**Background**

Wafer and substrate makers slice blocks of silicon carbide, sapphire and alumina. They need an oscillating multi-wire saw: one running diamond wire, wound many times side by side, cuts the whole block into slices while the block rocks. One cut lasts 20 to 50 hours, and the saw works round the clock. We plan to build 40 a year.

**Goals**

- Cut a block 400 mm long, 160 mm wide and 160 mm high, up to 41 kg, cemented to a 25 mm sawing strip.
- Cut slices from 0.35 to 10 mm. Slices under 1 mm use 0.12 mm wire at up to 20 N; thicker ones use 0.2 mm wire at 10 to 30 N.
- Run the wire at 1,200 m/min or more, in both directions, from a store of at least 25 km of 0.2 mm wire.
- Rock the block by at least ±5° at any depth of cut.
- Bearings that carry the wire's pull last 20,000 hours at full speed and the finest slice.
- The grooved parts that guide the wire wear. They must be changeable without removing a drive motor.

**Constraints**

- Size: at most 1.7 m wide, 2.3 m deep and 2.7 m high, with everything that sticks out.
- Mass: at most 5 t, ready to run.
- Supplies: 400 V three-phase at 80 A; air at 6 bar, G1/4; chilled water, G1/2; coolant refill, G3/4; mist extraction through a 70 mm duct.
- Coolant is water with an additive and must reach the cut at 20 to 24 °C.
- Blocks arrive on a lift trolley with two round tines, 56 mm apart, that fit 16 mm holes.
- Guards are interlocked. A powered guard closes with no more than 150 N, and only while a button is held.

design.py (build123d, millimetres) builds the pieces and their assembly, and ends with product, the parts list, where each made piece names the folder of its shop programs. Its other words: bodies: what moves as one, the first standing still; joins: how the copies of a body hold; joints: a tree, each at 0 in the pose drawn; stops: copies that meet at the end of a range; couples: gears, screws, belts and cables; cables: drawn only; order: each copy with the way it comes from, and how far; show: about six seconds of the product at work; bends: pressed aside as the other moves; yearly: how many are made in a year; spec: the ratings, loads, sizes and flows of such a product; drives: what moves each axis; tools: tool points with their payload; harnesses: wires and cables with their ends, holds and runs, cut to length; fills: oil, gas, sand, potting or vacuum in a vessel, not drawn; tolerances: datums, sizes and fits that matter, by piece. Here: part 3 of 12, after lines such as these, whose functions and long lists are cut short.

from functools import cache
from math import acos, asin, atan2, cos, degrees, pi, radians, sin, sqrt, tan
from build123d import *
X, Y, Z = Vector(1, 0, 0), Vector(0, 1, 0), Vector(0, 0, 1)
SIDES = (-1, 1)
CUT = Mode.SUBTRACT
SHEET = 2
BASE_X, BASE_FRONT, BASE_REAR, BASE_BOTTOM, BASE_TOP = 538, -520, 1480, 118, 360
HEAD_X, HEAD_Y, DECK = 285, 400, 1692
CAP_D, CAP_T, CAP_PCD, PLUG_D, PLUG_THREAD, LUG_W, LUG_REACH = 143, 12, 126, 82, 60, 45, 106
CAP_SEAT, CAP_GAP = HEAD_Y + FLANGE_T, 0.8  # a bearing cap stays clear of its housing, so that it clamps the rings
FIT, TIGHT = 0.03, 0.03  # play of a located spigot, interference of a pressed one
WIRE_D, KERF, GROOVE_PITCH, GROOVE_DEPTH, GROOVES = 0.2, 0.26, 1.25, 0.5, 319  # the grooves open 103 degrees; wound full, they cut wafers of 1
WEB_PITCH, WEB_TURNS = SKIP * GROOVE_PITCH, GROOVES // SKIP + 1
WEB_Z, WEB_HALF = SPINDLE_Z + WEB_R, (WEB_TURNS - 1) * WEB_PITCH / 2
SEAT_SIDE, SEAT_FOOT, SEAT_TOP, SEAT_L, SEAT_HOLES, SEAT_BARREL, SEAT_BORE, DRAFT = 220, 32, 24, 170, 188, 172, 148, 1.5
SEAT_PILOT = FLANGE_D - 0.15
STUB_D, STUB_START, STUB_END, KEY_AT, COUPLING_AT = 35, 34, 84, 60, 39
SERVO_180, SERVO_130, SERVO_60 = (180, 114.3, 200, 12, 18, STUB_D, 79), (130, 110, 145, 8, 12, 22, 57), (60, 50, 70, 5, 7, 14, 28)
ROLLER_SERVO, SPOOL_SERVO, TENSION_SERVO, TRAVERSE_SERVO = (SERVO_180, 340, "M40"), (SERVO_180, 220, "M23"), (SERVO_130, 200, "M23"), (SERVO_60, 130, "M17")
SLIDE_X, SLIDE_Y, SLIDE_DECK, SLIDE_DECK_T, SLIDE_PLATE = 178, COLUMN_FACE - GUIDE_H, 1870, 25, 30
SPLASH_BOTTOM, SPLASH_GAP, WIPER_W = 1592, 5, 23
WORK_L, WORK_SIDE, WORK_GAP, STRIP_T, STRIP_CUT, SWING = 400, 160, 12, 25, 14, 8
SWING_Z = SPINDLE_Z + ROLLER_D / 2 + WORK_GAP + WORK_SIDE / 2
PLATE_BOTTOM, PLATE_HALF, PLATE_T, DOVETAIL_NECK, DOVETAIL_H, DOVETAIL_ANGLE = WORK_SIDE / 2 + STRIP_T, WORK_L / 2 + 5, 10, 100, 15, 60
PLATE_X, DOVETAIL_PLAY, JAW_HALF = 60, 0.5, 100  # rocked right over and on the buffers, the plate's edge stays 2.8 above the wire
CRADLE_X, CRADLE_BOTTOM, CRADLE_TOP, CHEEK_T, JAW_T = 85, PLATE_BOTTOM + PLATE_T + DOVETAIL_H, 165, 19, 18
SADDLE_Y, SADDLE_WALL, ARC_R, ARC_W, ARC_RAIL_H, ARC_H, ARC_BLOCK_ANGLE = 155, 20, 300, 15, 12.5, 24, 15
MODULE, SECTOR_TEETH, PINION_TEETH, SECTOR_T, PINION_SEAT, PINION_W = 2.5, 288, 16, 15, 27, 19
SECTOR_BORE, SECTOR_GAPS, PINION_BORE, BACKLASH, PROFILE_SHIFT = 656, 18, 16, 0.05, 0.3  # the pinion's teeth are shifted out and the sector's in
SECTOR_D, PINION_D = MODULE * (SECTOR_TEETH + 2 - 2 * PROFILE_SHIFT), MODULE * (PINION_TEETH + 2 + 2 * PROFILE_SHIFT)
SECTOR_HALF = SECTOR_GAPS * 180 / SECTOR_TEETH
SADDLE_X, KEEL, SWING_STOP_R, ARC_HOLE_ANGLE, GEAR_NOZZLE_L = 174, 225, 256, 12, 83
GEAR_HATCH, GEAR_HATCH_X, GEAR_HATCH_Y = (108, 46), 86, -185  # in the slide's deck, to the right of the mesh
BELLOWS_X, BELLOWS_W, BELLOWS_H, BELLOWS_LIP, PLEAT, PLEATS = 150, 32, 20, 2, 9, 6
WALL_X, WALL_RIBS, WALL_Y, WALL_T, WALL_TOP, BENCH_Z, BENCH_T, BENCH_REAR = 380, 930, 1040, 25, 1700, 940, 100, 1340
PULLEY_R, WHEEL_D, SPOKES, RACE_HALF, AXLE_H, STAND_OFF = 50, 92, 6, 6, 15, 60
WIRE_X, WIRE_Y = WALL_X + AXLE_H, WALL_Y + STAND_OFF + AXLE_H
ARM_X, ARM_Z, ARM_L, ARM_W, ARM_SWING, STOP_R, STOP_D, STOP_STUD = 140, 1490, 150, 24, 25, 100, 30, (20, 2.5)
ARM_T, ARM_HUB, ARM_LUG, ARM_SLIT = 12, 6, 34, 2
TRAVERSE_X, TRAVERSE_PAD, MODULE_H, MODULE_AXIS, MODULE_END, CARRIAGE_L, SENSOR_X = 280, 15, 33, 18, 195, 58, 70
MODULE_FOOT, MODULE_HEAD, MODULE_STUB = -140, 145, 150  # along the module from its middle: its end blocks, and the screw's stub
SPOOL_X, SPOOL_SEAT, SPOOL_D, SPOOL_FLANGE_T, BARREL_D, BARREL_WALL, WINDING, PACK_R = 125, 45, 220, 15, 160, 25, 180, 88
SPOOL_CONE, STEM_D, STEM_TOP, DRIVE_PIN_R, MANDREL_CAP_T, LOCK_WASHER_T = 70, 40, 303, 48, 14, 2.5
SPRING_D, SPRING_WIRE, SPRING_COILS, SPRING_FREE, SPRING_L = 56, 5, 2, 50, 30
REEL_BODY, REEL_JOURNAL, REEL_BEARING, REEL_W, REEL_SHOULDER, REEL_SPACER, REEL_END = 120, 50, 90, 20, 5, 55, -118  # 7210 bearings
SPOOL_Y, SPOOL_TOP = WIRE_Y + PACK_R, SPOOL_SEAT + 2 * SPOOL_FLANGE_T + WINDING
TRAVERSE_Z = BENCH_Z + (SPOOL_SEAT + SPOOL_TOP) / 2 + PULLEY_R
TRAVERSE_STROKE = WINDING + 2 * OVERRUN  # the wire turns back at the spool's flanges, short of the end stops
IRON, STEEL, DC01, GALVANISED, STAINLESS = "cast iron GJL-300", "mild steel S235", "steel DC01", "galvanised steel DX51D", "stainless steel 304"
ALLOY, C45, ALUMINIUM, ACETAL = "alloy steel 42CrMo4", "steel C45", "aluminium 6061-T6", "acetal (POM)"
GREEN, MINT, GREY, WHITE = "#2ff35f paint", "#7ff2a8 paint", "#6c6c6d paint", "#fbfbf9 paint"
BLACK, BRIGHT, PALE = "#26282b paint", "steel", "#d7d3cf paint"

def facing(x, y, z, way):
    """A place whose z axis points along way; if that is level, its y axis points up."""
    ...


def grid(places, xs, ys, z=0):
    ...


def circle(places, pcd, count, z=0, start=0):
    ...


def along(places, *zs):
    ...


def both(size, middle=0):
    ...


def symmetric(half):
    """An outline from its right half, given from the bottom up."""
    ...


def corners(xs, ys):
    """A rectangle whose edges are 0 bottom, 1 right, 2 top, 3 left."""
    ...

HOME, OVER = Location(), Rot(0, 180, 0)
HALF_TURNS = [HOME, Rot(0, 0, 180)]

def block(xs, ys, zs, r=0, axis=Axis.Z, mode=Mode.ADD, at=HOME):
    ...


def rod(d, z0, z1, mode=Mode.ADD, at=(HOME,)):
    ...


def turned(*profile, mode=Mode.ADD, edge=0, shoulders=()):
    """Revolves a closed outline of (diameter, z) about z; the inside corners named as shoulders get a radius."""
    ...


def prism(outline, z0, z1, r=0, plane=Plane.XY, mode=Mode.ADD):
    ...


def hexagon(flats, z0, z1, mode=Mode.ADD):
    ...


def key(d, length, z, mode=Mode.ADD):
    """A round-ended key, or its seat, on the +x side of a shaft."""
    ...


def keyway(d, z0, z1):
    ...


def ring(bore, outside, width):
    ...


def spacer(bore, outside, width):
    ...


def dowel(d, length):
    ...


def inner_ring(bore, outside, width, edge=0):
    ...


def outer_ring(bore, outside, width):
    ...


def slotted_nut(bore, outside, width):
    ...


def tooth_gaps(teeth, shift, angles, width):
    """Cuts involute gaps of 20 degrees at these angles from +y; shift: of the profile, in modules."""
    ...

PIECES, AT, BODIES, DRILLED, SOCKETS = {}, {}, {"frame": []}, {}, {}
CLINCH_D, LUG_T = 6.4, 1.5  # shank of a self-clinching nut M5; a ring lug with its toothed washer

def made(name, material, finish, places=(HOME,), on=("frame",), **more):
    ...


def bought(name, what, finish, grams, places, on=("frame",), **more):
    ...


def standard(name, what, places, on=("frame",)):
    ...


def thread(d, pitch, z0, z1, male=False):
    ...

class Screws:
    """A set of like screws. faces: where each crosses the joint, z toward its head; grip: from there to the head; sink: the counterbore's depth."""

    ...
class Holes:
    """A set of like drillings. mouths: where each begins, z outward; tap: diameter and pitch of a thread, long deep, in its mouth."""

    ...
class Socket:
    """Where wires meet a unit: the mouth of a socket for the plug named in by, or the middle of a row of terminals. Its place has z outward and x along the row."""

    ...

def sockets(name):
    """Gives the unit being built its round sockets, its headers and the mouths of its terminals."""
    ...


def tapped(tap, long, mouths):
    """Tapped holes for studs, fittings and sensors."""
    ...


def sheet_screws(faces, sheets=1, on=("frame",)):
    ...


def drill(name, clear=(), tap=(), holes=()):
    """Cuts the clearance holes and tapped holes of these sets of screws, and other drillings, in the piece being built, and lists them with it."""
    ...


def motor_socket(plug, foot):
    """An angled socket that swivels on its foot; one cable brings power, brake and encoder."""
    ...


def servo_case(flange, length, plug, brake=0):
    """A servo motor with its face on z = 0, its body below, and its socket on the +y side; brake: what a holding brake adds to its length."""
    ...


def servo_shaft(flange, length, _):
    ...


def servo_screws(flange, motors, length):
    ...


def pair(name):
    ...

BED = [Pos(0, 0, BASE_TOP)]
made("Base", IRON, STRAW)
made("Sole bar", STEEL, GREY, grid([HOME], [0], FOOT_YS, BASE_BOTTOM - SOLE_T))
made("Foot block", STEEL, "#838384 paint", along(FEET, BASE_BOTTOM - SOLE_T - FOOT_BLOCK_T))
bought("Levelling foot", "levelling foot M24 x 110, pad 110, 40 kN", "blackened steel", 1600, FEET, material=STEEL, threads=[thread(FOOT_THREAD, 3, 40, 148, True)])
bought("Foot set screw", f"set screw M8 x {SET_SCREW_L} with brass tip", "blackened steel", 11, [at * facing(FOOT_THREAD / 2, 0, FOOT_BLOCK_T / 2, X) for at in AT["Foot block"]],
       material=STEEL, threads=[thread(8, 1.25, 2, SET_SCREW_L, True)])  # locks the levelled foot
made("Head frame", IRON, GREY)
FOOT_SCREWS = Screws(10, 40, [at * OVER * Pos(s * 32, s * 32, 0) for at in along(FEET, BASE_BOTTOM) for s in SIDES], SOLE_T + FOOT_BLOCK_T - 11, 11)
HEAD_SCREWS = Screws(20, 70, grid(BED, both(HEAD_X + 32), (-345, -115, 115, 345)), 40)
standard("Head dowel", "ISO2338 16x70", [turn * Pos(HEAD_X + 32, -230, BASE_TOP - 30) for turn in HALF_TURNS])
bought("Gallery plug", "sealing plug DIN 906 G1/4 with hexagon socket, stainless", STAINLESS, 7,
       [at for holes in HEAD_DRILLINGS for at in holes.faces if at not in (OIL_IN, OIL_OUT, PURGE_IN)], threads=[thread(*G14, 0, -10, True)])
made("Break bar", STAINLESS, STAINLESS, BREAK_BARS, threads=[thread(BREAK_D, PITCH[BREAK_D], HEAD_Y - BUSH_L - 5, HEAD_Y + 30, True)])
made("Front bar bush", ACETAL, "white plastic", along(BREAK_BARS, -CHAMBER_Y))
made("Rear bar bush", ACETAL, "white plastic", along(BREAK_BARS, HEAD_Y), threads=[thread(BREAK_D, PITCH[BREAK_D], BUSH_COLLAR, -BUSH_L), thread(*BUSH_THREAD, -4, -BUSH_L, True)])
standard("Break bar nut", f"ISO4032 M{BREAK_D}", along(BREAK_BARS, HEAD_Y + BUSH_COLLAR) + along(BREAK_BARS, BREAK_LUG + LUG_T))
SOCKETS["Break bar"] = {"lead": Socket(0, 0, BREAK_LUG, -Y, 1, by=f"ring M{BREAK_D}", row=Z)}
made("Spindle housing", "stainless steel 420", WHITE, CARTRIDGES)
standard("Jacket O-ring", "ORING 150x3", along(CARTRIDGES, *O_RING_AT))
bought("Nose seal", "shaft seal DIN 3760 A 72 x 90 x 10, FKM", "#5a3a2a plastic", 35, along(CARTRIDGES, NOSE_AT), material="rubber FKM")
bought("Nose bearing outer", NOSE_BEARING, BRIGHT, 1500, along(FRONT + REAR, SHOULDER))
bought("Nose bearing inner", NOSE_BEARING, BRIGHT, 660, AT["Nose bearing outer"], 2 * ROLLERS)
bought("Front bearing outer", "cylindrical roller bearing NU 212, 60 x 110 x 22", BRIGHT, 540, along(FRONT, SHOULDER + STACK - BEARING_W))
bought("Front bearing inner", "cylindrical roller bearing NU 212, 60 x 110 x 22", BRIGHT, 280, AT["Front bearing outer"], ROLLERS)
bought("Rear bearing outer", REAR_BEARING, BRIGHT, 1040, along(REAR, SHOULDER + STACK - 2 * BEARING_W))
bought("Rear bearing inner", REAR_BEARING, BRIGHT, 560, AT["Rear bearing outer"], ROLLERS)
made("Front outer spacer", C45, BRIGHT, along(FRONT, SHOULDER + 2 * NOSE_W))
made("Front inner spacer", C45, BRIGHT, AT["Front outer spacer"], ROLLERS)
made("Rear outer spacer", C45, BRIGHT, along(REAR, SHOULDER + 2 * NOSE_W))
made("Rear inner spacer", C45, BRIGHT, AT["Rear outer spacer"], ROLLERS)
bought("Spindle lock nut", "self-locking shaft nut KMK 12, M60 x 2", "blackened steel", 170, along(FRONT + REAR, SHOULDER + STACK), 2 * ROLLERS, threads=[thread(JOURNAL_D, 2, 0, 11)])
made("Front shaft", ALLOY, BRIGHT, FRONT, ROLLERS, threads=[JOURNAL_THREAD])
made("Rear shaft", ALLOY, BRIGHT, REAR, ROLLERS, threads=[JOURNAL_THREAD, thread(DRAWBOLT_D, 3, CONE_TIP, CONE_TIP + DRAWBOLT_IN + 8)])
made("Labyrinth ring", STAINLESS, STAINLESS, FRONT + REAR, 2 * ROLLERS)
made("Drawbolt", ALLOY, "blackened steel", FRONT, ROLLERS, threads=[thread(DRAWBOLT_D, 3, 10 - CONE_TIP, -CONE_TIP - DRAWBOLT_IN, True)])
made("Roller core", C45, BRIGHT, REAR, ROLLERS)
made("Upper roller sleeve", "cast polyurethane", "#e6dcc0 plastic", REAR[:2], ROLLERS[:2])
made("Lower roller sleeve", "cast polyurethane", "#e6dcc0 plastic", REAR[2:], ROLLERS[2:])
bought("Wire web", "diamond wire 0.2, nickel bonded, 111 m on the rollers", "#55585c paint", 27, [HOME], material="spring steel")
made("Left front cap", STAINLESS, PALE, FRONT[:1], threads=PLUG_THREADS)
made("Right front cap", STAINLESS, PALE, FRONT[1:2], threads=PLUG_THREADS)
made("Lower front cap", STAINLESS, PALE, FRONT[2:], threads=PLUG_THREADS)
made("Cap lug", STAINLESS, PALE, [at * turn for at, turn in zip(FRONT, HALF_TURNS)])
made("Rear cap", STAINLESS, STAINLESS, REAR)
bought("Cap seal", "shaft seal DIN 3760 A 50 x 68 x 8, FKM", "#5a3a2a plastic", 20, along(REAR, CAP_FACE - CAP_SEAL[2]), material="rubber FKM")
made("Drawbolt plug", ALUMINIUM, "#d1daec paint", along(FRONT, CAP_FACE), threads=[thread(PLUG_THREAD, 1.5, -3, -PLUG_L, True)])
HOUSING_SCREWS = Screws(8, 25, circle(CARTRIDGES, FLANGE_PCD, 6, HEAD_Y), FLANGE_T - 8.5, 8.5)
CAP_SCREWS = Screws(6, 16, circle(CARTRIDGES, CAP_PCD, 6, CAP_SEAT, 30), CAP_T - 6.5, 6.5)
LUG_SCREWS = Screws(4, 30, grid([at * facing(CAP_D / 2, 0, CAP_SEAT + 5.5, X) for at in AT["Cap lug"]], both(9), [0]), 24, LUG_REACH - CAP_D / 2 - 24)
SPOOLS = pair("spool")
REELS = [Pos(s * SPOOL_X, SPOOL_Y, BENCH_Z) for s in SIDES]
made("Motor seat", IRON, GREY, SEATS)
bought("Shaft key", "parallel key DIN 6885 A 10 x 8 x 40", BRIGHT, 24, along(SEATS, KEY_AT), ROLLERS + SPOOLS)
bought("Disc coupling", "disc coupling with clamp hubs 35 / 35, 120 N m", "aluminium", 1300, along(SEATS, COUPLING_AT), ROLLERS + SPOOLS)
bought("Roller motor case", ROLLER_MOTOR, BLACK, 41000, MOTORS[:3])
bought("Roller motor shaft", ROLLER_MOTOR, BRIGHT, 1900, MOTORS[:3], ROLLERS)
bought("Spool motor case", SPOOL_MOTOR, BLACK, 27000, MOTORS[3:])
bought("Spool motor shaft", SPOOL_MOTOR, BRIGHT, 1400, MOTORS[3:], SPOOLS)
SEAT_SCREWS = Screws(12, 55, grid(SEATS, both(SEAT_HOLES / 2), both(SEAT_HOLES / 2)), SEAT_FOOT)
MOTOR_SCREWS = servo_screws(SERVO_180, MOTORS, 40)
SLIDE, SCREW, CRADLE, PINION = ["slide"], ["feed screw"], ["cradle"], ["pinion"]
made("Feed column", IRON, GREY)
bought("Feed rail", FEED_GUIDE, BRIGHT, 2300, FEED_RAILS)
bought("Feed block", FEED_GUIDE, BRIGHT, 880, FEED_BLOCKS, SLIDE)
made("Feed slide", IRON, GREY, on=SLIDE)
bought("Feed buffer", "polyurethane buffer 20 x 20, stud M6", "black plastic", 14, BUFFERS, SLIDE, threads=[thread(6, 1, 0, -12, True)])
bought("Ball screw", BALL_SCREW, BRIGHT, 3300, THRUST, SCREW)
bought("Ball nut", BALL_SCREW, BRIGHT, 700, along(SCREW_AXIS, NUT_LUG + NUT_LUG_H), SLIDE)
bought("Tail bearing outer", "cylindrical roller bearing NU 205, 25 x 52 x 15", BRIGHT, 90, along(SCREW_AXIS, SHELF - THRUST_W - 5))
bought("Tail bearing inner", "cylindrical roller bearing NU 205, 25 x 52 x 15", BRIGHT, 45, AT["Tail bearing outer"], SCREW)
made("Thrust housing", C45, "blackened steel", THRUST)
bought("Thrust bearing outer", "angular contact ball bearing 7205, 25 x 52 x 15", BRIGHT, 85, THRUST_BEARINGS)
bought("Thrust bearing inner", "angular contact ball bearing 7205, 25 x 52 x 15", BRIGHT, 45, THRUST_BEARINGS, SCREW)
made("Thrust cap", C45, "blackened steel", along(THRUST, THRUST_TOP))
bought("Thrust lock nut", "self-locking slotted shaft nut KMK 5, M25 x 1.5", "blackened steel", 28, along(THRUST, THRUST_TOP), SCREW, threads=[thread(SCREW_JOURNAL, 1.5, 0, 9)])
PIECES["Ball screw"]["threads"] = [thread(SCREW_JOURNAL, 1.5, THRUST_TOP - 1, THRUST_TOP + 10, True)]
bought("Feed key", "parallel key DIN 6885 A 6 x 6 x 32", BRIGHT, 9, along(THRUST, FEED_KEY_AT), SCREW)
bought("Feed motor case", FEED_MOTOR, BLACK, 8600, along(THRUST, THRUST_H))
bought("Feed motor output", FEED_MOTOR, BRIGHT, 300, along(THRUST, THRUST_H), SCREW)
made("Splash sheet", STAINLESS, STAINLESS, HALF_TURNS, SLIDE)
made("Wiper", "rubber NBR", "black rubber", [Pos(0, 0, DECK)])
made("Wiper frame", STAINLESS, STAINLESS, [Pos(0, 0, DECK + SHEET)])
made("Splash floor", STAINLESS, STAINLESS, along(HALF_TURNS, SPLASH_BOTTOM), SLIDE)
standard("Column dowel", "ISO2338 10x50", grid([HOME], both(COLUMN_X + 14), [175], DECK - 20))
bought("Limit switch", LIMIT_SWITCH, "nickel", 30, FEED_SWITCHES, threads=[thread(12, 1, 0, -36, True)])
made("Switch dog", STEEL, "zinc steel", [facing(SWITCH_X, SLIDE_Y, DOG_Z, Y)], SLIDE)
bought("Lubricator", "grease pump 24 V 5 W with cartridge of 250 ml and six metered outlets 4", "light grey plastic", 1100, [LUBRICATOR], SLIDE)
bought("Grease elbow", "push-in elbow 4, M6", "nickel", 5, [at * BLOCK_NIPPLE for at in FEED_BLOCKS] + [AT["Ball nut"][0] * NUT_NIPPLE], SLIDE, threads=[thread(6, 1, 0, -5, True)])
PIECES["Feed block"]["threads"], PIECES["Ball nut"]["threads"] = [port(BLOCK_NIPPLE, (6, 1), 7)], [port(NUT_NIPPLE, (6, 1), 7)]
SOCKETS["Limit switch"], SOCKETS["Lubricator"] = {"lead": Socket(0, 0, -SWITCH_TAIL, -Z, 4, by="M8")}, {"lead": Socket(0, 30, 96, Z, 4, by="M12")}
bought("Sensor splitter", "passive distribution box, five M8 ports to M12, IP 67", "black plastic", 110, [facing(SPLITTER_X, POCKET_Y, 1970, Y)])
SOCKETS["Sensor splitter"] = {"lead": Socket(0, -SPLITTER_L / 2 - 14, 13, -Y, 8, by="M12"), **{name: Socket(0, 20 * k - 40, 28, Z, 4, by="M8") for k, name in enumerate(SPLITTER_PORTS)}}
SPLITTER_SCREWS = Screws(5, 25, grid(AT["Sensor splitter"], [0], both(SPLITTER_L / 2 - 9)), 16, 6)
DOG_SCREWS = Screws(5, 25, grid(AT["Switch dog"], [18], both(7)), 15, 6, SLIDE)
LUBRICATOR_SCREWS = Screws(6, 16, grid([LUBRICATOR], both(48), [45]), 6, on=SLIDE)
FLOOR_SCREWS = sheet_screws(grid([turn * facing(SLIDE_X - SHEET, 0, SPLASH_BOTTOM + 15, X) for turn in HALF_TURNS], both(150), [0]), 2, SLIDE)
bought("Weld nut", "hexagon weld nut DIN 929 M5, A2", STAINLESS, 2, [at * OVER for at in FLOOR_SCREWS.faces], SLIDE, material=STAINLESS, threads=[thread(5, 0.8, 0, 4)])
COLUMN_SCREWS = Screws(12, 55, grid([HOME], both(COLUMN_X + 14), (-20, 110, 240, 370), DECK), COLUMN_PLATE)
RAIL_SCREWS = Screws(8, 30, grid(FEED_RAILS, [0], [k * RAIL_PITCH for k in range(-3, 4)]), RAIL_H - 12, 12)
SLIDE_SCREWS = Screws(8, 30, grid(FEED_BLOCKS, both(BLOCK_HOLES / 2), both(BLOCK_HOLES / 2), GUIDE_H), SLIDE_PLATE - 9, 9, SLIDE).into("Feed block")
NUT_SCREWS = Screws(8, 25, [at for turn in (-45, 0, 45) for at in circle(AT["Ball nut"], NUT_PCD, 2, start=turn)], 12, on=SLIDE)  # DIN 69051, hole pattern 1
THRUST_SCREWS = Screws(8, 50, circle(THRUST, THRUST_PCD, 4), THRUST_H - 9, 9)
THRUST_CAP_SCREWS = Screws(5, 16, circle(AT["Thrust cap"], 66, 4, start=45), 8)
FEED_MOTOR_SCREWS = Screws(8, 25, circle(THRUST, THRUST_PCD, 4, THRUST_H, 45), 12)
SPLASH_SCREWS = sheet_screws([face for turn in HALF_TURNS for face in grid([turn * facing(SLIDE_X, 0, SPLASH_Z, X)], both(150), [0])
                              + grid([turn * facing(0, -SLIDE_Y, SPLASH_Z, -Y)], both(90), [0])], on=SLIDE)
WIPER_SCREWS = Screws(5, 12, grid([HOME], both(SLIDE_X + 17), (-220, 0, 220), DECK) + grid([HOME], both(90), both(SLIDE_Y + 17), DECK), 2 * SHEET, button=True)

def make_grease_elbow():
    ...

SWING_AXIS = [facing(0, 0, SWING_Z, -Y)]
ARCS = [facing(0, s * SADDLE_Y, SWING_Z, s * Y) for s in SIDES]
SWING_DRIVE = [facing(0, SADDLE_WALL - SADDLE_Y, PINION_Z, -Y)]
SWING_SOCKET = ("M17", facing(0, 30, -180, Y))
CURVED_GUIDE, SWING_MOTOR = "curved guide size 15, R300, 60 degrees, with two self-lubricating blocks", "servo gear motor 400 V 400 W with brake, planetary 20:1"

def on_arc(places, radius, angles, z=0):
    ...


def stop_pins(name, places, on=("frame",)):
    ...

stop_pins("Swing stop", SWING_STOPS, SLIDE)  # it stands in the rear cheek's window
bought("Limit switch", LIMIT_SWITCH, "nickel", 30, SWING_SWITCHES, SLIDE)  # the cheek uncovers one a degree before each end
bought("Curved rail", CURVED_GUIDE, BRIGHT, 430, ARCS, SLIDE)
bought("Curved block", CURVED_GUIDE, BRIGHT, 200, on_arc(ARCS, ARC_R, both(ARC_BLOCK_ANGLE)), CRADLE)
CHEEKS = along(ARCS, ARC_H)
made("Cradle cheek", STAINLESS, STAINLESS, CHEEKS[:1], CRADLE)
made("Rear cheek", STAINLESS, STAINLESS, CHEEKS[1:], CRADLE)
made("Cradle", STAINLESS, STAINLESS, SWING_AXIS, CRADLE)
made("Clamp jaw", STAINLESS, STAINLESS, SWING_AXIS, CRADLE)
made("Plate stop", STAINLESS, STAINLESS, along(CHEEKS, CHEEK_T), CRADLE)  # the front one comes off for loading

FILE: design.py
made("Work plate", "stainless steel 420", BRIGHT, SWING_AXIS, CRADLE)
bought("Work block", "silicon carbide block 400 x 160 x 160 on a graphite sawing strip of 25", "#3d4a45 plastic", 33600, SWING_AXIS, CRADLE)  # the work: cemented on for one cut, and no part of the saw
made("Swing sector", ALLOY, BRIGHT, along(ARCS[:1], ARC_H - SECTOR_T), CRADLE)
made("Swing pinion", ALLOY, BRIGHT, along(SWING_DRIVE, PINION_SEAT), PINION)
bought("Pinion washer", "washer ISO 7094 M6", BRIGHT, 5, along(SWING_DRIVE, PINION_SEAT + PINION_W), PINION)
bought("Swing motor case", SWING_MOTOR, BLACK, 3200, SWING_DRIVE, SLIDE)
bought("Swing motor shaft", SWING_MOTOR, BRIGHT, 250, SWING_DRIVE, PINION)
bought("Gear nozzle", f"push-in elbow 4, M6, with grease delivery tube 4 x {GEAR_NOZZLE_L}", "nickel", 11,
       [Pos(0, (AT["Swing pinion"][0] * Pos(0, 0, PINION_W / 2)).position.Y, SLIDE_DECK + SLIDE_DECK_T) * Rot(0, 0, 90)], SLIDE, threads=[thread(6, 1, 0, -5, True)])
made("Gear cover", STAINLESS, STAINLESS, [Pos(GEAR_HATCH_X, GEAR_HATCH_Y, SLIDE_DECK + SLIDE_DECK_T)], SLIDE)  # reached through the hood's hatch
bought("Cheek bellows", "flat bellows of polyurethane with a wiping cuff for a bar 170 x 19, travel 30 each way", "black rubber", 30,
       grid([HOME], [0], both(SADDLE_Y + ARC_H + CHEEK_T / 2), SPLASH_BOTTOM + SHEET), SLIDE, material="rubber PU")
GEAR_COVER_SCREWS = sheet_screws(grid(AT["Gear cover"], both(GEAR_HATCH[0] / 2 + 11), [0]), on=SLIDE)
ARC_SCREWS = Screws(4, 16, on_arc(ARCS, ARC_R, [k * ARC_HOLE_ANGLE for k in range(-2, 3)]), ARC_RAIL_H - 5, 5, SLIDE)
ARC_BLOCK_SCREWS = Screws(5, 25, grid(AT["Curved block"], both(14), both(19), ARC_H), CHEEK_T - 5.5, 5.5, CRADLE).into("Curved block")
CHEEK_SCREWS = Screws(10, 25, grid(CHEEKS, (-60, 0, 60), [(CRADLE_BOTTOM + CRADLE_TOP) / 2]), CHEEK_T - 10.5, 10.5, CRADLE)
SECTOR_SCREWS = Screws(6, 25, on_arc(ARCS[:1], 339, (-8, 0, 8), ARC_H), CHEEK_T - 6.5, 6.5, CRADLE)
PLATE_STOP_SCREWS = Screws(6, 30, grid(AT["Plate stop"], both(30), [(CRADLE_BOTTOM + CRADLE_TOP) / 2]), 18, on=CRADLE)
JAW_SCREWS = Screws(10, 40, grid([facing(CRADLE_X, 0, SWING_Z + CRADLE_BOTTOM + 13, X)], (-70, 0, 70), [0]), JAW_T, on=CRADLE)  # worked with a ratchet through the loading window
FORK_HOLES = Holes(16, 100, grid(SWING_AXIS, both(28), [(PLATE_BOTTOM + CRADLE_BOTTOM) / 2], PLATE_HALF))  # for the tines of a lift trolley, which carry the work in and out
SWING_MOTOR_SCREWS = Screws(5, 25, circle(SWING_DRIVE, 70, 4, start=45), SADDLE_WALL - 5.5, 5.5, SLIDE).into("Swing motor case")
PINION_SCREW = Screws(6, 16, along(SWING_DRIVE, PINION_SEAT + PINION_W - 0.5), 2.5, on=PINION).into("Swing motor shaft")


def flank(height, side=1, bite=0):
    """The point of the dovetail's flank at this height."""
    return (side * (DOVETAIL_NECK / 2 - bite + (height - PLATE_BOTTOM - PLATE_T) / tan(radians(DOVETAIL_ANGLE))), height)


def fan(angle, radius, z0, z1):
    """Keeps what lies within this angle either side of +y."""
    prism([(0, 0), (radius * tan(radians(angle)), radius), (-radius * tan(radians(angle)), radius)], z0, z1, mode=Mode.INTERSECT)


def arc_rail(play=0):
    half = ARC_W / 2 + play
    section = symmetric([(half, 0), (half, 5), (half - 1.5, 6.5), (half - 1.5, 8), (half, 9.5), (half, ARC_RAIL_H + play)])
    with BuildPart(mode=Mode.PRIVATE) as p:
        turned(*[(2 * (ARC_R + r), z) for r, z in section])
        fan(30, 2 * ARC_R, 0, ARC_H)
    return p.part


@cache
def make_curved_rail():
    with BuildPart() as p:
        add(arc_rail())
        drill("Curved rail", [ARC_SCREWS])
    return p.part


@cache
def make_curved_block():
    with BuildPart() as p:
        block(both(20), both(23.5), (4.5, ARC_H), 1.5, Axis.X)
        block(both(27.5), both(17), (5, ARC_H - 1), 2, Axis.X)
        add(Pos(0, -ARC_R, 0) * arc_rail(0.04), mode=CUT)
        drill("Curved block", tap=[ARC_BLOCK_SCREWS])
    return p.part


def cheek(name, *screws):
    with BuildPart() as p:
        prism(symmetric([(CRADLE_X, CRADLE_BOTTOM + 2), (CRADLE_X, 200), (116, 270), (108, 318), (62, 350)]), 0, CHEEK_T, 12)
        block(both(SWING_STOP_R * sin(radians(SWING)) + STOP_D / 2), (205, SWING_STOP_R + STOP_D / 2 + 3), (0, CHEEK_T), 14, mode=CUT)
        drill(name, [ARC_BLOCK_SCREWS, CHEEK_SCREWS, *screws], holes=[tapped((6, 1), CHEEK_T, PLATE_STOP_SCREWS.faces)])
    return p.part


@cache
def make_cradle_cheek():
    return cheek("Cradle cheek", SECTOR_SCREWS)


@cache
def make_rear_cheek():
    return cheek("Rear cheek")


@cache
def make_swing_stop():
    return make_arm_stop()


@cache
def make_cradle():
    """It has both flanks at each end, so that the work hangs in it while the jaw between them is slack."""
    lip = CRADLE_BOTTOM - DOVETAIL_H + 1
    with BuildPart() as p:
        prism([(-CRADLE_X, lip), flank(lip, -1), flank(CRADLE_BOTTOM, -1), flank(CRADLE_BOTTOM, bite=-DOVETAIL_PLAY), flank(lip, bite=-DOVETAIL_PLAY), (CRADLE_X, lip),
               (CRADLE_X, CRADLE_TOP), (-CRADLE_X, CRADLE_TOP)], *both(SADDLE_Y + ARC_H))
        block((0, CRADLE_X), (lip, CRADLE_BOTTOM), both(JAW_HALF + 1), mode=CUT)
        drill("Cradle", tap=[CHEEK_SCREWS, JAW_SCREWS])
    return p.part


@cache
def make_clamp_jaw():
    """It rocks on its heel, so that the screws press its lip on the dovetail."""
    lip, top, heel, out = CRADLE_BOTTOM - DOVETAIL_H + 1, CRADLE_BOTTOM - 0.5, CRADLE_TOP - 6, CRADLE_X + JAW_T
    with BuildPart() as p:
        prism([flank(lip, bite=0.04), (out, lip), (out, CRADLE_TOP), (CRADLE_X, CRADLE_TOP), (CRADLE_X, heel), (CRADLE_X + 1, heel), (CRADLE_X + 1, top), flank(top, bite=0.04)], *both(JAW_HALF))
        drill("Clamp jaw", [JAW_SCREWS])
    return p.part


@cache
def make_plate_stop():
    overhang = PLATE_HALF - SADDLE_Y - ARC_H - CHEEK_T
    with BuildPart() as p:
        block(both(42), (CRADLE_BOTTOM - DOVETAIL_H, CRADLE_TOP - 5), (0, PLATE_STOP_SCREWS.grip), 3)
        block(both(42), (0, CRADLE_BOTTOM + 2), (0, overhang), mode=CUT)
        drill("Plate stop", [PLATE_STOP_SCREWS])
    return p.part


@cache
def make_work_plate():
    neck = PLATE_BOTTOM + PLATE_T
    with BuildPart() as p:
        prism(symmetric([(PLATE_X, PLATE_BOTTOM), (PLATE_X, neck), flank(neck), flank(CRADLE_BOTTOM)]), *both(PLATE_HALF))
        for s in SIDES:  # lead-in
            prism([(s * PLATE_X, 25 - PLATE_HALF), (s * (PLATE_X - 12), -PLATE_HALF), (s * PLATE_X, -PLATE_HALF)], -CRADLE_BOTTOM, -PLATE_BOTTOM, plane=Plane.XZ, mode=CUT)
        drill("Work plate", holes=[FORK_HOLES])
    return p.part


@cache
def make_work_block():
    """As it leaves the web: the slices hang on the strip, in which the kerfs end."""
    with BuildPart() as p:
        block(both(WORK_SIDE / 2), (-WORK_SIDE / 2, PLATE_BOTTOM), both(WORK_L / 2))
        with Locations(*[(0, STRIP_CUT / 2, k * WEB_PITCH - WEB_HALF) for k in range(WEB_TURNS)]):
            Box(WORK_SIDE, WORK_SIDE + STRIP_CUT, KERF, mode=CUT)
    return p.part

@cache
def make_swing_sector():
    with BuildPart() as p:
        turned(*corners((SECTOR_BORE, SECTOR_D), (0, SECTOR_T)))
        fan(SECTOR_HALF, 2 * ARC_R, 0, SECTOR_T)
        tooth_gaps(SECTOR_TEETH, -PROFILE_SHIFT, [(k + 0.5) * 360 / SECTOR_TEETH - SECTOR_HALF for k in range(SECTOR_GAPS)], SECTOR_T)
        drill("Swing sector", holes=[tapped((6, 1), SECTOR_T, SECTOR_SCREWS.faces)])
    return p.part


def pinion_blank():
    with BuildPart(mode=Mode.PRIVATE) as p:
        turned(*corners((PINION_BORE, PINION_D), (0, PINION_W)), edge=0.5)
    return p.part


@cache
def make_swing_pinion():
    with BuildPart() as p:
        add(pinion_blank())
        tooth_gaps(PINION_TEETH, PROFILE_SHIFT, [k * 360 / PINION_TEETH for k in range(PINION_TEETH)], PINION_W)
        keyway(PINION_BORE, 0, PINION_W)
    return p.part


@cache
def make_gear_nozzle():
    """It ends just above the pinion, which turns 0.8 of a turn over the swing and carries the grease into the mesh."""
    with BuildPart() as p:
        add(make_grease_elbow())
        turned(*corners((2.8, 4), (-GEAR_NOZZLE_L, -5)))
    return p.part


@cache
def make_gear_cover():
    with BuildPart() as p:
        block(both(GEAR_HATCH[0] / 2 + 20), both(GEAR_HATCH[1] / 2 + 5), (0, SHEET), 4)
        drill("Gear cover", [GEAR_COVER_SCREWS])
    return p.part


@cache
def make_cheek_bellows():
    """Its ends are bonded to the splash floor, and its cuff wipes the cheek."""
    cuff = CRADLE_X + 3
    pleats = [(cuff + k * PLEAT / 2, BELLOWS_H if k % 2 else BELLOWS_LIP) for k in range(2 * PLEATS + 1)]
    with BuildPart() as p:
        prism(symmetric([(BELLOWS_X, 0), (BELLOWS_X, BELLOWS_LIP), *reversed(pleats)]), *both(BELLOWS_W / 2), plane=Plane.XZ)
        block(both(CRADLE_X - 0.3), both(CHEEK_T / 2 - 0.3), (0, BELLOWS_H), mode=CUT)
    return p.part


@cache
def make_pinion_washer():
    return ring(6.6, 22, 2)


@cache
def make_swing_motor_case():
    with BuildPart() as p:
        rod(50, 0, 5)
        block(both(32), both(32), (-70, 0), 5)
        block(both(30), both(30), (-212, -70), 8)
        motor_socket(*SWING_SOCKET)
        rod(20.1, -40, 5, CUT)
        drill("Swing motor case", tap=[SWING_MOTOR_SCREWS])
    return p.part


@cache
def make_swing_motor_shaft():
    with BuildPart() as p:
        rod(20, -39.9, PINION_SEAT)
        rod(PINION_BORE, PINION_SEAT, PINION_SEAT + PINION_W - 0.5)
        key(PINION_BORE, 14, PINION_SEAT + PINION_W / 2)
        drill("Swing motor shaft", tap=[PINION_SCREW])
    return p.part


# ---------------------------------------------------------------- Wire frame and spool drives

REEL_STACK = REEL_SHOULDER - 2 * REEL_W - REEL_SPACER
REEL_BEARINGS = along(REELS, REEL_SHOULDER - REEL_W, REEL_STACK)
SPRING_SEAT, LOOM_WINDOW = SPOOL_TOP + 10, BENCH_Z + 60
# The overhung spool runs in two bearings back to back; the lock nut preloads them across two spacers of one length
SPOOL_BEARING = "angular contact ball bearing 7210 B 2RZ, universally matched for a preload of 600 N, 50 x 90 x 20"

made("Wire frame", IRON, GREY)
made("Spool housing", C45, "blackened steel", REELS)
bought("Spool bearing outer", SPOOL_BEARING, BRIGHT, 310, REEL_BEARINGS)
bought("Spool bearing inner", SPOOL_BEARING, BRIGHT, 160, REEL_BEARINGS, SPOOLS)
made("Spool outer spacer", C45, BRIGHT, along(REELS, REEL_STACK + REEL_W))
made("Spool inner spacer", C45, BRIGHT, along(REELS, REEL_STACK + REEL_W), SPOOLS)
bought("Spool lock nut", "self-locking shaft nut KMK 10, M50 x 1.5", "blackened steel", 140, [at * OVER for at in along(REELS, REEL_STACK)], SPOOLS, threads=[thread(REEL_JOURNAL, 1.5, 0, 11)])
made("Spool bearing cap", C45, "blackened steel", [at * OVER for at in along(REELS, REEL_END)])
made("Mandrel", ALLOY, BRIGHT, [at * Rot(0, 0, 180) for at in REELS], SPOOLS, threads=[thread(REEL_JOURNAL, 1.5, REEL_STACK - 1, REEL_STACK - 14, True)])
standard("Drive pin", "ISO2338 10x24", grid(AT["Mandrel"], [DRIVE_PIN_R], [0], SPOOL_SEAT - 14), SPOOLS)
made("Spool flange", "structural steel S355", "zinc steel", [at * end for at in AT["Mandrel"] for end in (Pos(0, 0, SPOOL_SEAT), Pos(0, 0, SPOOL_TOP) * OVER)], SPOOLS)
made("Spool barrel", ALLOY, "zinc steel", along(REELS, SPOOL_SEAT + SPOOL_FLANGE_T), SPOOLS)  # 30 km wound at 30 N squeeze it to 365 MPa
bought("Wire pack", "diamond wire 0.2, 15 km wound", "#55585c paint", 3700, AT["Spool barrel"], SPOOLS)
made("Cone cover", ALLOY, BRIGHT, along(REELS, SPOOL_TOP), SPOOLS)
made("Spool spring", "spring steel", BRIGHT, along(REELS, SPRING_SEAT), SPOOLS)
made("Spring sleeve", C45, "blackened steel", along(REELS, SPRING_SEAT + SPRING_L), SPOOLS)
made("Mandrel cap", C45, "blackened steel", along(REELS, STEM_TOP), SPOOLS)
bought("Lock washer", "pair of wedge-lock washers DIN 25201 M12", "zinc steel", 3, along(REELS, STEM_TOP + MANDREL_CAP_T), SPOOLS, material=C45)
WALL_SCREWS = Screws(16, 55, grid(BED, both(WALL_X + 27), (WALL_RIBS + 35, (WALL_RIBS + BENCH_REAR) / 2, BENCH_REAR - 35)), 30)
standard("Wall dowel", "ISO2338 12x50", grid(BED, both(WALL_X + 27), [WALL_Y + 10], -20))
WALL_DOWELS = Holes(12, 55, along(AT["Wall dowel"], 50), reamed=True)
REEL_SCREWS = Screws(8, 20, circle(REELS, 140, 4, start=45), 6.5, 8.5)
REEL_CAP_SCREWS = Screws(6, 16, circle(AT["Spool bearing cap"], 105, 4), CAP_T - 6.5, 6.5)
MANDREL_SCREWS = Screws(12, 40, AT["Mandrel cap"], MANDREL_CAP_T + LOCK_WASHER_T, on=SPOOLS)
EARTH_SCREW = Screws(8, 16, [facing(-WALL_X, WALL_RIBS + 65, LOOM_WINDOW, -X)], LUG_T)
SOCKETS["Wire frame"] = {"earth": Socket(*EARTH_SCREW.faces[0].position, -Y, 1, by="ring M8", row=-X)}


@cache
def wire_frame_casting(stock=0):
    inner, sole, face = WALL_X - WALL_T, BASE_TOP - stock, WALL_Y + stock
    with BuildPart() as p:
        prism([(WALL_RIBS, sole), (BENCH_REAR, sole), (BENCH_REAR, BENCH_Z - 3), (WALL_Y - 3, BENCH_Z - 3), (WALL_Y - 3, WALL_TOP), (WALL_RIBS, WALL_TOP)], *both(WALL_X), plane=Plane.YZ)
        block(both(WALL_X + 50), (WALL_RIBS, BENCH_REAR), (sole, BASE_TOP + WALL_SCREWS.grip + stock), 15)
        for zs, back in (((BASE_TOP + WALL_T, 865), 0), ((890, 1380), 0), ((1405, WALL_TOP - WALL_T), 3)):
            block(both(inner), (WALL_RIBS - 30, WALL_Y - WALL_T + back), zs, 12, None, CUT)
        block(both(inner), (WALL_Y, BENCH_REAR + 30), (0, BENCH_Z - 35), 12, None, CUT)
        for at in REELS:  # bosses for the spool bearings, with pilots for the motor seats
            block(both(SEAT_SIDE / 2 + 3), both(SEAT_SIDE / 2 + 3), (-BENCH_T - stock, -10), 15, at=at)
        rod(SEAT_PILOT + 2 * stock, -BENCH_T - 5 - stock, -BENCH_T, at=REELS)
        for d, places in ((170, REELS), (69, AT["Load cell"] + AT["Pulley post"]), (STOP_D + 14, AT["Arm stop"])):  # round pads
            rod(d, -5, stock, at=places)
        block(both(220), (WALL_RIBS, WALL_Y), (470, 740), 40, Axis.Y, CUT)  # ways for the cables
        block(both(45), (WALL_RIBS, WALL_Y), both(25, LOOM_WINDOW), 20, Axis.Y, CUT)
        rod(60, WALL_RIBS, face, CUT, [facing(0, 0, WALL_TOP - 80, Y)])  # for a sling
        for s, at in zip(SIDES, PIVOTS):  # pads for tension motor, traverse and corner pulley
            block(both(68), both(68), (-WALL_T - stock, -10), 10, at=at)
            block(both(44, s * (TRAVERSE_X - 22)), (WALL_RIBS, WALL_Y), (1408, 1490), 15, Axis.Y, CUT)  # hand hole at the traverse motor's plug
            block(both(35, s * TRAVERSE_X), (WALL_Y - 5, face + TRAVERSE_PAD), both(138, TRAVERSE_Z), 8, Axis.Y)
            block((s * (WALL_X - 30), s * (WALL_X + stock)), (WALL_Y - 20, WIRE_Y - PULLEY_R + 20), both(20, WEB_Z + PULLEY_R), 10, Axis.X)
        rod(REEL_BODY - 2 * stock, -BENCH_T - 5 - stock, stock, CUT, REELS)
        rod(SERVO_130[1] - 2 * stock, -WALL_T - stock, stock, CUT, PIVOTS)
    return p.part


@cache
def make_wire_frame():
    with BuildPart() as p:
        add(wire_frame_casting())
        drill("Wire frame", [WALL_SCREWS], [REEL_SCREWS, SEAT_SCREWS, TENSION_SCREWS, STAND_SCREWS, MODULE_SCREWS, AXLE_SCREWS, EARTH_SCREW],
              [tapped(STOP_STUD, WALL_T, AT["Arm stop"]), WALL_DOWELS, TIE_HOLES["Wire frame"]])
    return p.part


@cache
def make_wall_dowel():
    return dowel(12, 50)


@cache
def make_spool_housing():
    with BuildPart() as p:
        turned((63, 15), (160, 15), (160, 0), (REEL_BODY - FIT, 0), (REEL_BODY - FIT, REEL_END + 2), (REEL_BODY - 2, REEL_END), (REEL_BEARING + 2, REEL_END),
               (REEL_BEARING, REEL_END + 2), (REEL_BEARING, REEL_SHOULDER), (80, REEL_SHOULDER), (80, REEL_SHOULDER + 2), (63, REEL_SHOULDER + 2), edge=0.5)
        drill("Spool housing", [REEL_SCREWS], [REEL_CAP_SCREWS])
    return p.part


@cache
def make_spool_bearing_outer():
    return outer_ring(REEL_JOURNAL, REEL_BEARING, REEL_W)


@cache
def make_spool_bearing_inner():
    return inner_ring(REEL_JOURNAL, REEL_BEARING, REEL_W)


@cache
def make_spool_outer_spacer():
    return spacer(80, REEL_BEARING - 0.05, REEL_SPACER)


@cache
def make_spool_inner_spacer():
    return spacer(REEL_JOURNAL + 0.05, 60, REEL_SPACER)


@cache
def make_spool_lock_nut():
    return slotted_nut(REEL_JOURNAL, 70, 11)


@cache
def make_spool_bearing_cap():
    reach = REEL_END - REEL_STACK
    with BuildPart() as p:
        turned((46, 0), (80, 0), (80, reach), (REEL_BEARING - 0.05, reach), (REEL_BEARING - 0.05, CAP_GAP), (REEL_BODY - 1, CAP_GAP), (REEL_BODY - 1, CAP_T), (46, CAP_T), edge=0.5)
        drill("Spool bearing cap", [REEL_CAP_SCREWS])
    return p.part


@cache
def mandrel_blank():
    step, stub, end = REEL_STACK - 14, -BENCH_T - STUB_START, -BENCH_T - STUB_END
    relief = [(REEL_JOURNAL, REEL_STACK - 1), (REEL_JOURNAL - 2.5, REEL_STACK - 1), (REEL_JOURNAL - 2.5, REEL_STACK + 3), (REEL_JOURNAL, REEL_STACK + 3)]
    with BuildPart() as p:
        turned((0, end), (STUB_D - 2, end), (STUB_D, end + 1), (STUB_D, stub), (45, stub), (45, step - 2), (REEL_JOURNAL, step), *relief, (REEL_JOURNAL, REEL_SHOULDER),
               (61, REEL_SHOULDER), (61, 17), (120, 17), (120, SPOOL_SEAT), (SPOOL_CONE, SPOOL_SEAT), (SPOOL_CONE - 9, SPOOL_SEAT + 9),
               (STEM_D - 0.05, SPOOL_SEAT + 9), (STEM_D - 0.05, STEM_TOP - 2), (STEM_D - 3, STEM_TOP), (0, STEM_TOP), edge=0.5)
    return p.part


@cache
def make_mandrel():
    with BuildPart() as p:
        add(mandrel_blank())
        key(STUB_D, 40, -BENCH_T - KEY_AT, CUT)
        drill("Mandrel", tap=[MANDREL_SCREWS], holes=[Holes(10 - TIGHT, 16, along(AT["Drive pin"], 14), reamed=True)])
    return p.part


@cache
def make_drive_pin():
    return dowel(10, 24)


@cache
def make_spool_flange():
    """Its spigot centres it in the barrel for welding. The lower flange's holes take the drive pin, the upper one's the two ball-lock pins of a lifting handle."""
    spigot, top = BARREL_D - 2 * BARREL_WALL - FIT, SPOOL_FLANGE_T + 5
    with BuildPart() as p:
        turned((SPOOL_CONE, 0), (SPOOL_D, 0), (SPOOL_D, SPOOL_FLANGE_T - 2), (SPOOL_D - 6, SPOOL_FLANGE_T), (spigot, SPOOL_FLANGE_T), (spigot, top),
               (SPOOL_CONE - 10, top), (SPOOL_CONE - 10, 10), edge=0.5)
        drill("Spool flange", holes=[Holes(10.2, top, circle(AT["Spool flange"][:1], 2 * DRIVE_PIN_R, 2, top))])
    return p.part


@cache
def make_spool_barrel():
    """Its ends are chamfered for the welds, which are dressed flush."""
    bore, seam = BARREL_D - 2 * BARREL_WALL, 5
    with BuildPart() as p:
        turned((bore, 0), (BARREL_D - 2 * seam, 0), (BARREL_D, seam), (BARREL_D, WINDING - seam), (BARREL_D - 2 * seam, WINDING), (bore, WINDING))
    return p.part


@cache
def make_wire_pack():
    return ring(BARREL_D, 2 * PACK_R - WIRE_D, WINDING)


@cache
def make_cone_cover():
    with BuildPart() as p:
        turned((STEM_D, -9), (SPOOL_CONE - 9, -9), (SPOOL_CONE + 2, 2), (84, 2), (84, SPRING_SEAT - SPOOL_TOP), (STEM_D, SPRING_SEAT - SPOOL_TOP), edge=0.5)
    return p.part


@cache
def make_spool_spring():
    """It presses the cone in with 480 N."""
    return ring(SPRING_D - 2 * SPRING_WIRE, SPRING_D, SPRING_L)


@cache
def make_spring_sleeve():
    top = STEM_TOP - SPRING_SEAT - SPRING_L
    with BuildPart() as p:
        turned((STEM_D, 0), (58, 0), (58, -24), (68, -24), (68, top - 2), (64, top), (STEM_D, top), edge=0.5)
    return p.part


@cache
def make_mandrel_cap():
    with BuildPart() as p:
        turned((0, 0), (58, 0), (58, MANDREL_CAP_T - 4), (50, MANDREL_CAP_T), (0, MANDREL_CAP_T), edge=0.5)
        drill("Mandrel cap", [MANDREL_SCREWS])
    return p.part


@cache
def make_lock_washer():
    return ring(13, 19.5, LOCK_WASHER_T)


# ---------------------------------------------------------------- Tension arms, traverses and pulleys

ARMS, TRAVERSES, LEAD_SCREWS = pair("tension arm"), pair("traverse"), pair("traverse screw")
PIVOTS = [facing(s * ARM_X, WALL_Y, ARM_Z, Y) for s in SIDES]
MODULES = [facing(s * TRAVERSE_X, WALL_Y + TRAVERSE_PAD, TRAVERSE_Z, Y) for s in SIDES]
MODULE_SPINDLE = Pos(0, 0, MODULE_AXIS) * Rot(-90, 0, 0)
TRAVERSE_AXES = [at * MODULE_SPINDLE for at in MODULES]
TRAVERSE_MOTORS = [at * Rot(180, 0, 0) for at in along(TRAVERSE_AXES, MODULE_END)]
CARRIER_T = STAND_OFF - TRAVERSE_PAD - MODULE_H
STOP_ANGLE = ARM_SWING + degrees(asin((ARM_W + STOP_D) / 2 / STOP_R))
TENSION_MOTOR, TRAVERSE_MOTOR = "servo motor 400 V 1.5 kW with brake, 10 N m, flange 130", "servo motor 400 V 200 W with brake, flange 60"
LINEAR_MODULE = f"ball screw linear module 60 wide, lead 5, stroke {TRAVERSE_STROKE}"
# The pulleys in the wire's order from the web to the spool: their places, left and right, and what carries them
WIRE_WAY = {
    "entry pulley": ([Pos(s * (WIRE_X - PULLEY_R), s * WEB_HALF + PULLEY_R, WEB_Z) for s in SIDES], 2 * ["frame"]),
    "corner pulley": ([facing(s * WIRE_X, WIRE_Y - PULLEY_R, WEB_Z + PULLEY_R, s * X) for s in SIDES], 2 * ["frame"]),
    "sensing pulley": ([facing(s * (WIRE_X - PULLEY_R), WIRE_Y, ARM_Z + ARM_L, Y) for s in SIDES], 2 * ["frame"]),
    "arm pulley": ([facing(s * ARM_X, WIRE_Y, ARM_Z + ARM_L, Y) for s in SIDES], ARMS),
    "guide pulley": ([facing(s * TRAVERSE_X, WIRE_Y, ARM_Z + ARM_L - 2 * PULLEY_R, Y) for s in SIDES], 2 * ["frame"]),
    "traverse pulley": ([facing(s * TRAVERSE_X, WIRE_Y, TRAVERSE_Z, Y) for s in SIDES], TRAVERSES),
}
PULLEYS = [body for name in WIRE_WAY for body in pair(name)]
PULLEY_AT, PULLEY_ON = ([item for row in WIRE_WAY.values() for item in row[k]] for k in (0, 1))

bought("Tension motor case", TENSION_MOTOR, BLACK, 11000, along(PIVOTS, -WALL_T))
bought("Tension motor shaft", TENSION_MOTOR, BRIGHT, 470, along(PIVOTS, -WALL_T), ARMS)
made("Tension arm", "aluminium 7075-T6", "aluminium", PIVOTS, ARMS)
stop_pins("Arm stop", on_arc(PIVOTS, STOP_R, both(STOP_ANGLE)))
bought("Load cell", "radial force sensor 100 N, 10 V bridge, flange 68", "stainless steel", 550, along(WIRE_WAY["sensing pulley"][0], -AXLE_H - STAND_OFF))
made("Pulley post", ALUMINIUM, "aluminium", along(WIRE_WAY["guide pulley"][0], -AXLE_H - STAND_OFF))
made("Entry bracket", ALUMINIUM, "aluminium", [at * turn for at, turn in zip(along(WIRE_WAY["entry pulley"][0], -AXLE_H), reversed(HALF_TURNS))])
bought("Traverse rail", LINEAR_MODULE, "blackened steel", 1700, MODULES)
bought("Traverse carriage", LINEAR_MODULE, BRIGHT, 300, MODULES, TRAVERSES)
bought("Traverse screw", LINEAR_MODULE, BRIGHT, 240, TRAVERSE_AXES, LEAD_SCREWS)
bought("Traverse coupling", "bellows coupling with clamp hubs 8 / 14", "aluminium", 35, along(TRAVERSE_AXES, MODULE_STUB), LEAD_SCREWS)
bought("Traverse motor case", TRAVERSE_MOTOR, BLACK, 1200, [at * Rot(0, 0, -90 * s) for at, s in zip(TRAVERSE_MOTORS, SIDES)])
bought("Traverse motor shaft", TRAVERSE_MOTOR, BRIGHT, 110, TRAVERSE_MOTORS, LEAD_SCREWS)
made("Traverse carrier", ALUMINIUM, "aluminium", along(MODULES, MODULE_H), TRAVERSES)
bought("Skew sensor", "wire skew sensor 24 V with two ceramic pins", "black plastic", 25, [at * Pos(s * SENSOR_X, -PULLEY_R, MODULE_H + CARRIER_T) for at, s in zip(MODULES, SIDES)], TRAVERSES)
made("Pulley wheel", ALUMINIUM, "aluminium", PULLEY_AT, PULLEYS)
made("Pulley tyre", "rubber PU", "#c8551e plastic", PULLEY_AT, PULLEYS)
bought("Pulley bearing outer", "sealed double-row ball bearing 3001 2RS, 12 x 28 x 12", "stainless steel", 21, along(PULLEY_AT, -RACE_HALF), PULLEYS)
bought("Pulley bearing inner", "sealed double-row ball bearing 3001 2RS, 12 x 28 x 12", "stainless steel", 11, AT["Pulley bearing outer"], PULLEY_ON)
bought("Pulley circlip", "circlip DIN 472 28 x 1.2, stainless", "stainless steel", 2, along(PULLEY_AT, RACE_HALF), PULLEYS)
made("Pulley axle", "stainless steel 303", STAINLESS, PULLEY_AT, PULLEY_ON)
made("Axle washer", "stainless steel 303", STAINLESS, along(PULLEY_AT, RACE_HALF), PULLEY_ON)
TENSION_SCREWS = servo_screws(SERVO_130, AT["Tension motor case"], 25)
ARM_SCREWS = Screws(6, 25, [at * facing(-1, -24, 19, X) for at in PIVOTS], 14, on=ARMS)
STAND_SCREWS = Screws(5, 16, circle(AT["Load cell"] + AT["Pulley post"], 55, 4, start=45), 8)
ENTRY_SCREWS = Screws(6, 35, grid([at * facing(HEAD_X + PULLEY_R - WIRE_X, 0, -10, X) for at in AT["Entry bracket"]], (122, 142), [0]), 22)
MODULE_SCREWS = Screws(4, 25, grid(MODULES, both(24.5), both(100)), 17, 6)
TRAVERSE_MOTOR_SCREWS = servo_screws(SERVO_60, TRAVERSE_MOTORS, 16).into("Traverse rail")
CARRIER_SCREWS = Screws(5, 16, grid(AT["Traverse carrier"], both(13), both(15)), CARRIER_T - 5.5, 5.5, TRAVERSES).into("Traverse carriage")
SENSOR_SCREWS = Screws(3, 16, grid(AT["Skew sensor"], [0], both(11)), 8, on=TRAVERSES)

AXLE_SCREWS = Screws(6, 35, along(PULLEY_AT, -AXLE_H), AXLE_H + 10, on=PULLEY_ON)
PIECES["Load cell"]["threads"] = [thread(6, 1, STAND_OFF, STAND_OFF - AXLE_SCREWS.depth)]
SOCKETS["Load cell"], SOCKETS["Skew sensor"] = {"lead": Socket(0, 34, 22, Y, 4, by="M12")}, {"lead": Socket(0, 16, 5, Y, 3, 1.5, "lead")}


@cache
def make_tension_motor_case():
    return servo_case(*TENSION_SERVO, brake=30)


@cache
def make_tension_motor_shaft():
    return servo_shaft(*TENSION_SERVO)


@cache
def make_tension_arm():
    hub, shaft = 42, SERVO_130[5]
    with BuildPart() as p:
        with BuildSketch(Plane.XY.offset(STAND_OFF - ARM_T)) as arm:
            Circle(hub / 2)
            SlotCenterPoint((0, ARM_L / 2), (0, ARM_L), ARM_W)
            fillet([v for v in arm.vertices() if 1 < v.Y < hub], 10)
            SlotCenterPoint((0, ARM_L / 2 + 5), (0, ARM_L - 25), 10, mode=CUT)
        extrude(amount=ARM_T)
        with BuildSketch(Plane.XY.offset(ARM_HUB)) as clamp:
            Circle(hub / 2)
            Polygon(*corners(both(13), (-ARM_LUG, 0)), align=None)
            fillet([v for v in clamp.vertices() if -hub / 2 < v.Y < -1], 10)
            fillet(clamp.vertices().group_by(Axis.Y)[0], 3)
        extrude(amount=STAND_OFF - ARM_HUB)
        keyway(shaft, ARM_HUB, STAND_OFF)
        block(both(ARM_SLIT / 2), (-ARM_LUG, 0), (ARM_HUB, STAND_OFF), mode=CUT)
        drill("Tension arm", [ARM_SCREWS], [ARM_SCREWS, AXLE_SCREWS], [Holes(shaft, STAND_OFF - ARM_HUB, along(PIVOTS, STAND_OFF), reamed=True)])
    return p.part


@cache
def make_arm_stop():
    with BuildPart() as p:
        rod(STOP_D, 0, STAND_OFF)
        rod(STOP_STUD[0], -STOP_STUD[0], 0)
        hexagon(12, STAND_OFF - 10, STAND_OFF, CUT)
    return p.part


@cache
def make_load_cell():
    with BuildPart() as p:
        turned((0, 0), (68, 0), (68, STAND_SCREWS.grip), (42, STAND_SCREWS.grip), (42, STAND_OFF - 8), (24, STAND_OFF - 8), (24, STAND_OFF), (0, STAND_OFF))
        rod(14, 0, 24, at=[facing(0, 0, 22, Y)])
        sockets("Load cell")
        drill("Load cell", [STAND_SCREWS], [AXLE_SCREWS])
    return p.part


@cache
def pulley_post_blank():
    with BuildPart() as p:
        turned((0, 0), (68, 0), (68, STAND_SCREWS.grip), (38, STAND_SCREWS.grip), (26, STAND_OFF), (0, STAND_OFF), edge=0.5)
    return p.part


@cache
def make_pulley_post():
    with BuildPart() as p:
        add(pulley_post_blank())
        drill("Pulley post", [STAND_SCREWS], [AXLE_SCREWS])
    return p.part


@cache
def make_entry_bracket():
    """Cranked, so that a roller comes out past it."""
    wall = HEAD_X + PULLEY_R - WIRE_X
    with BuildPart() as p:
        prism([(-14, -14), (14, -14), (14, 98), (0, 111), (wall + ENTRY_SCREWS.grip, 111), (wall + ENTRY_SCREWS.grip, 152), (wall, 152), (wall, 88), (-14, 88)], -20, 0, 5.5)
        drill("Entry bracket", [ENTRY_SCREWS], [AXLE_SCREWS])
    return p.part
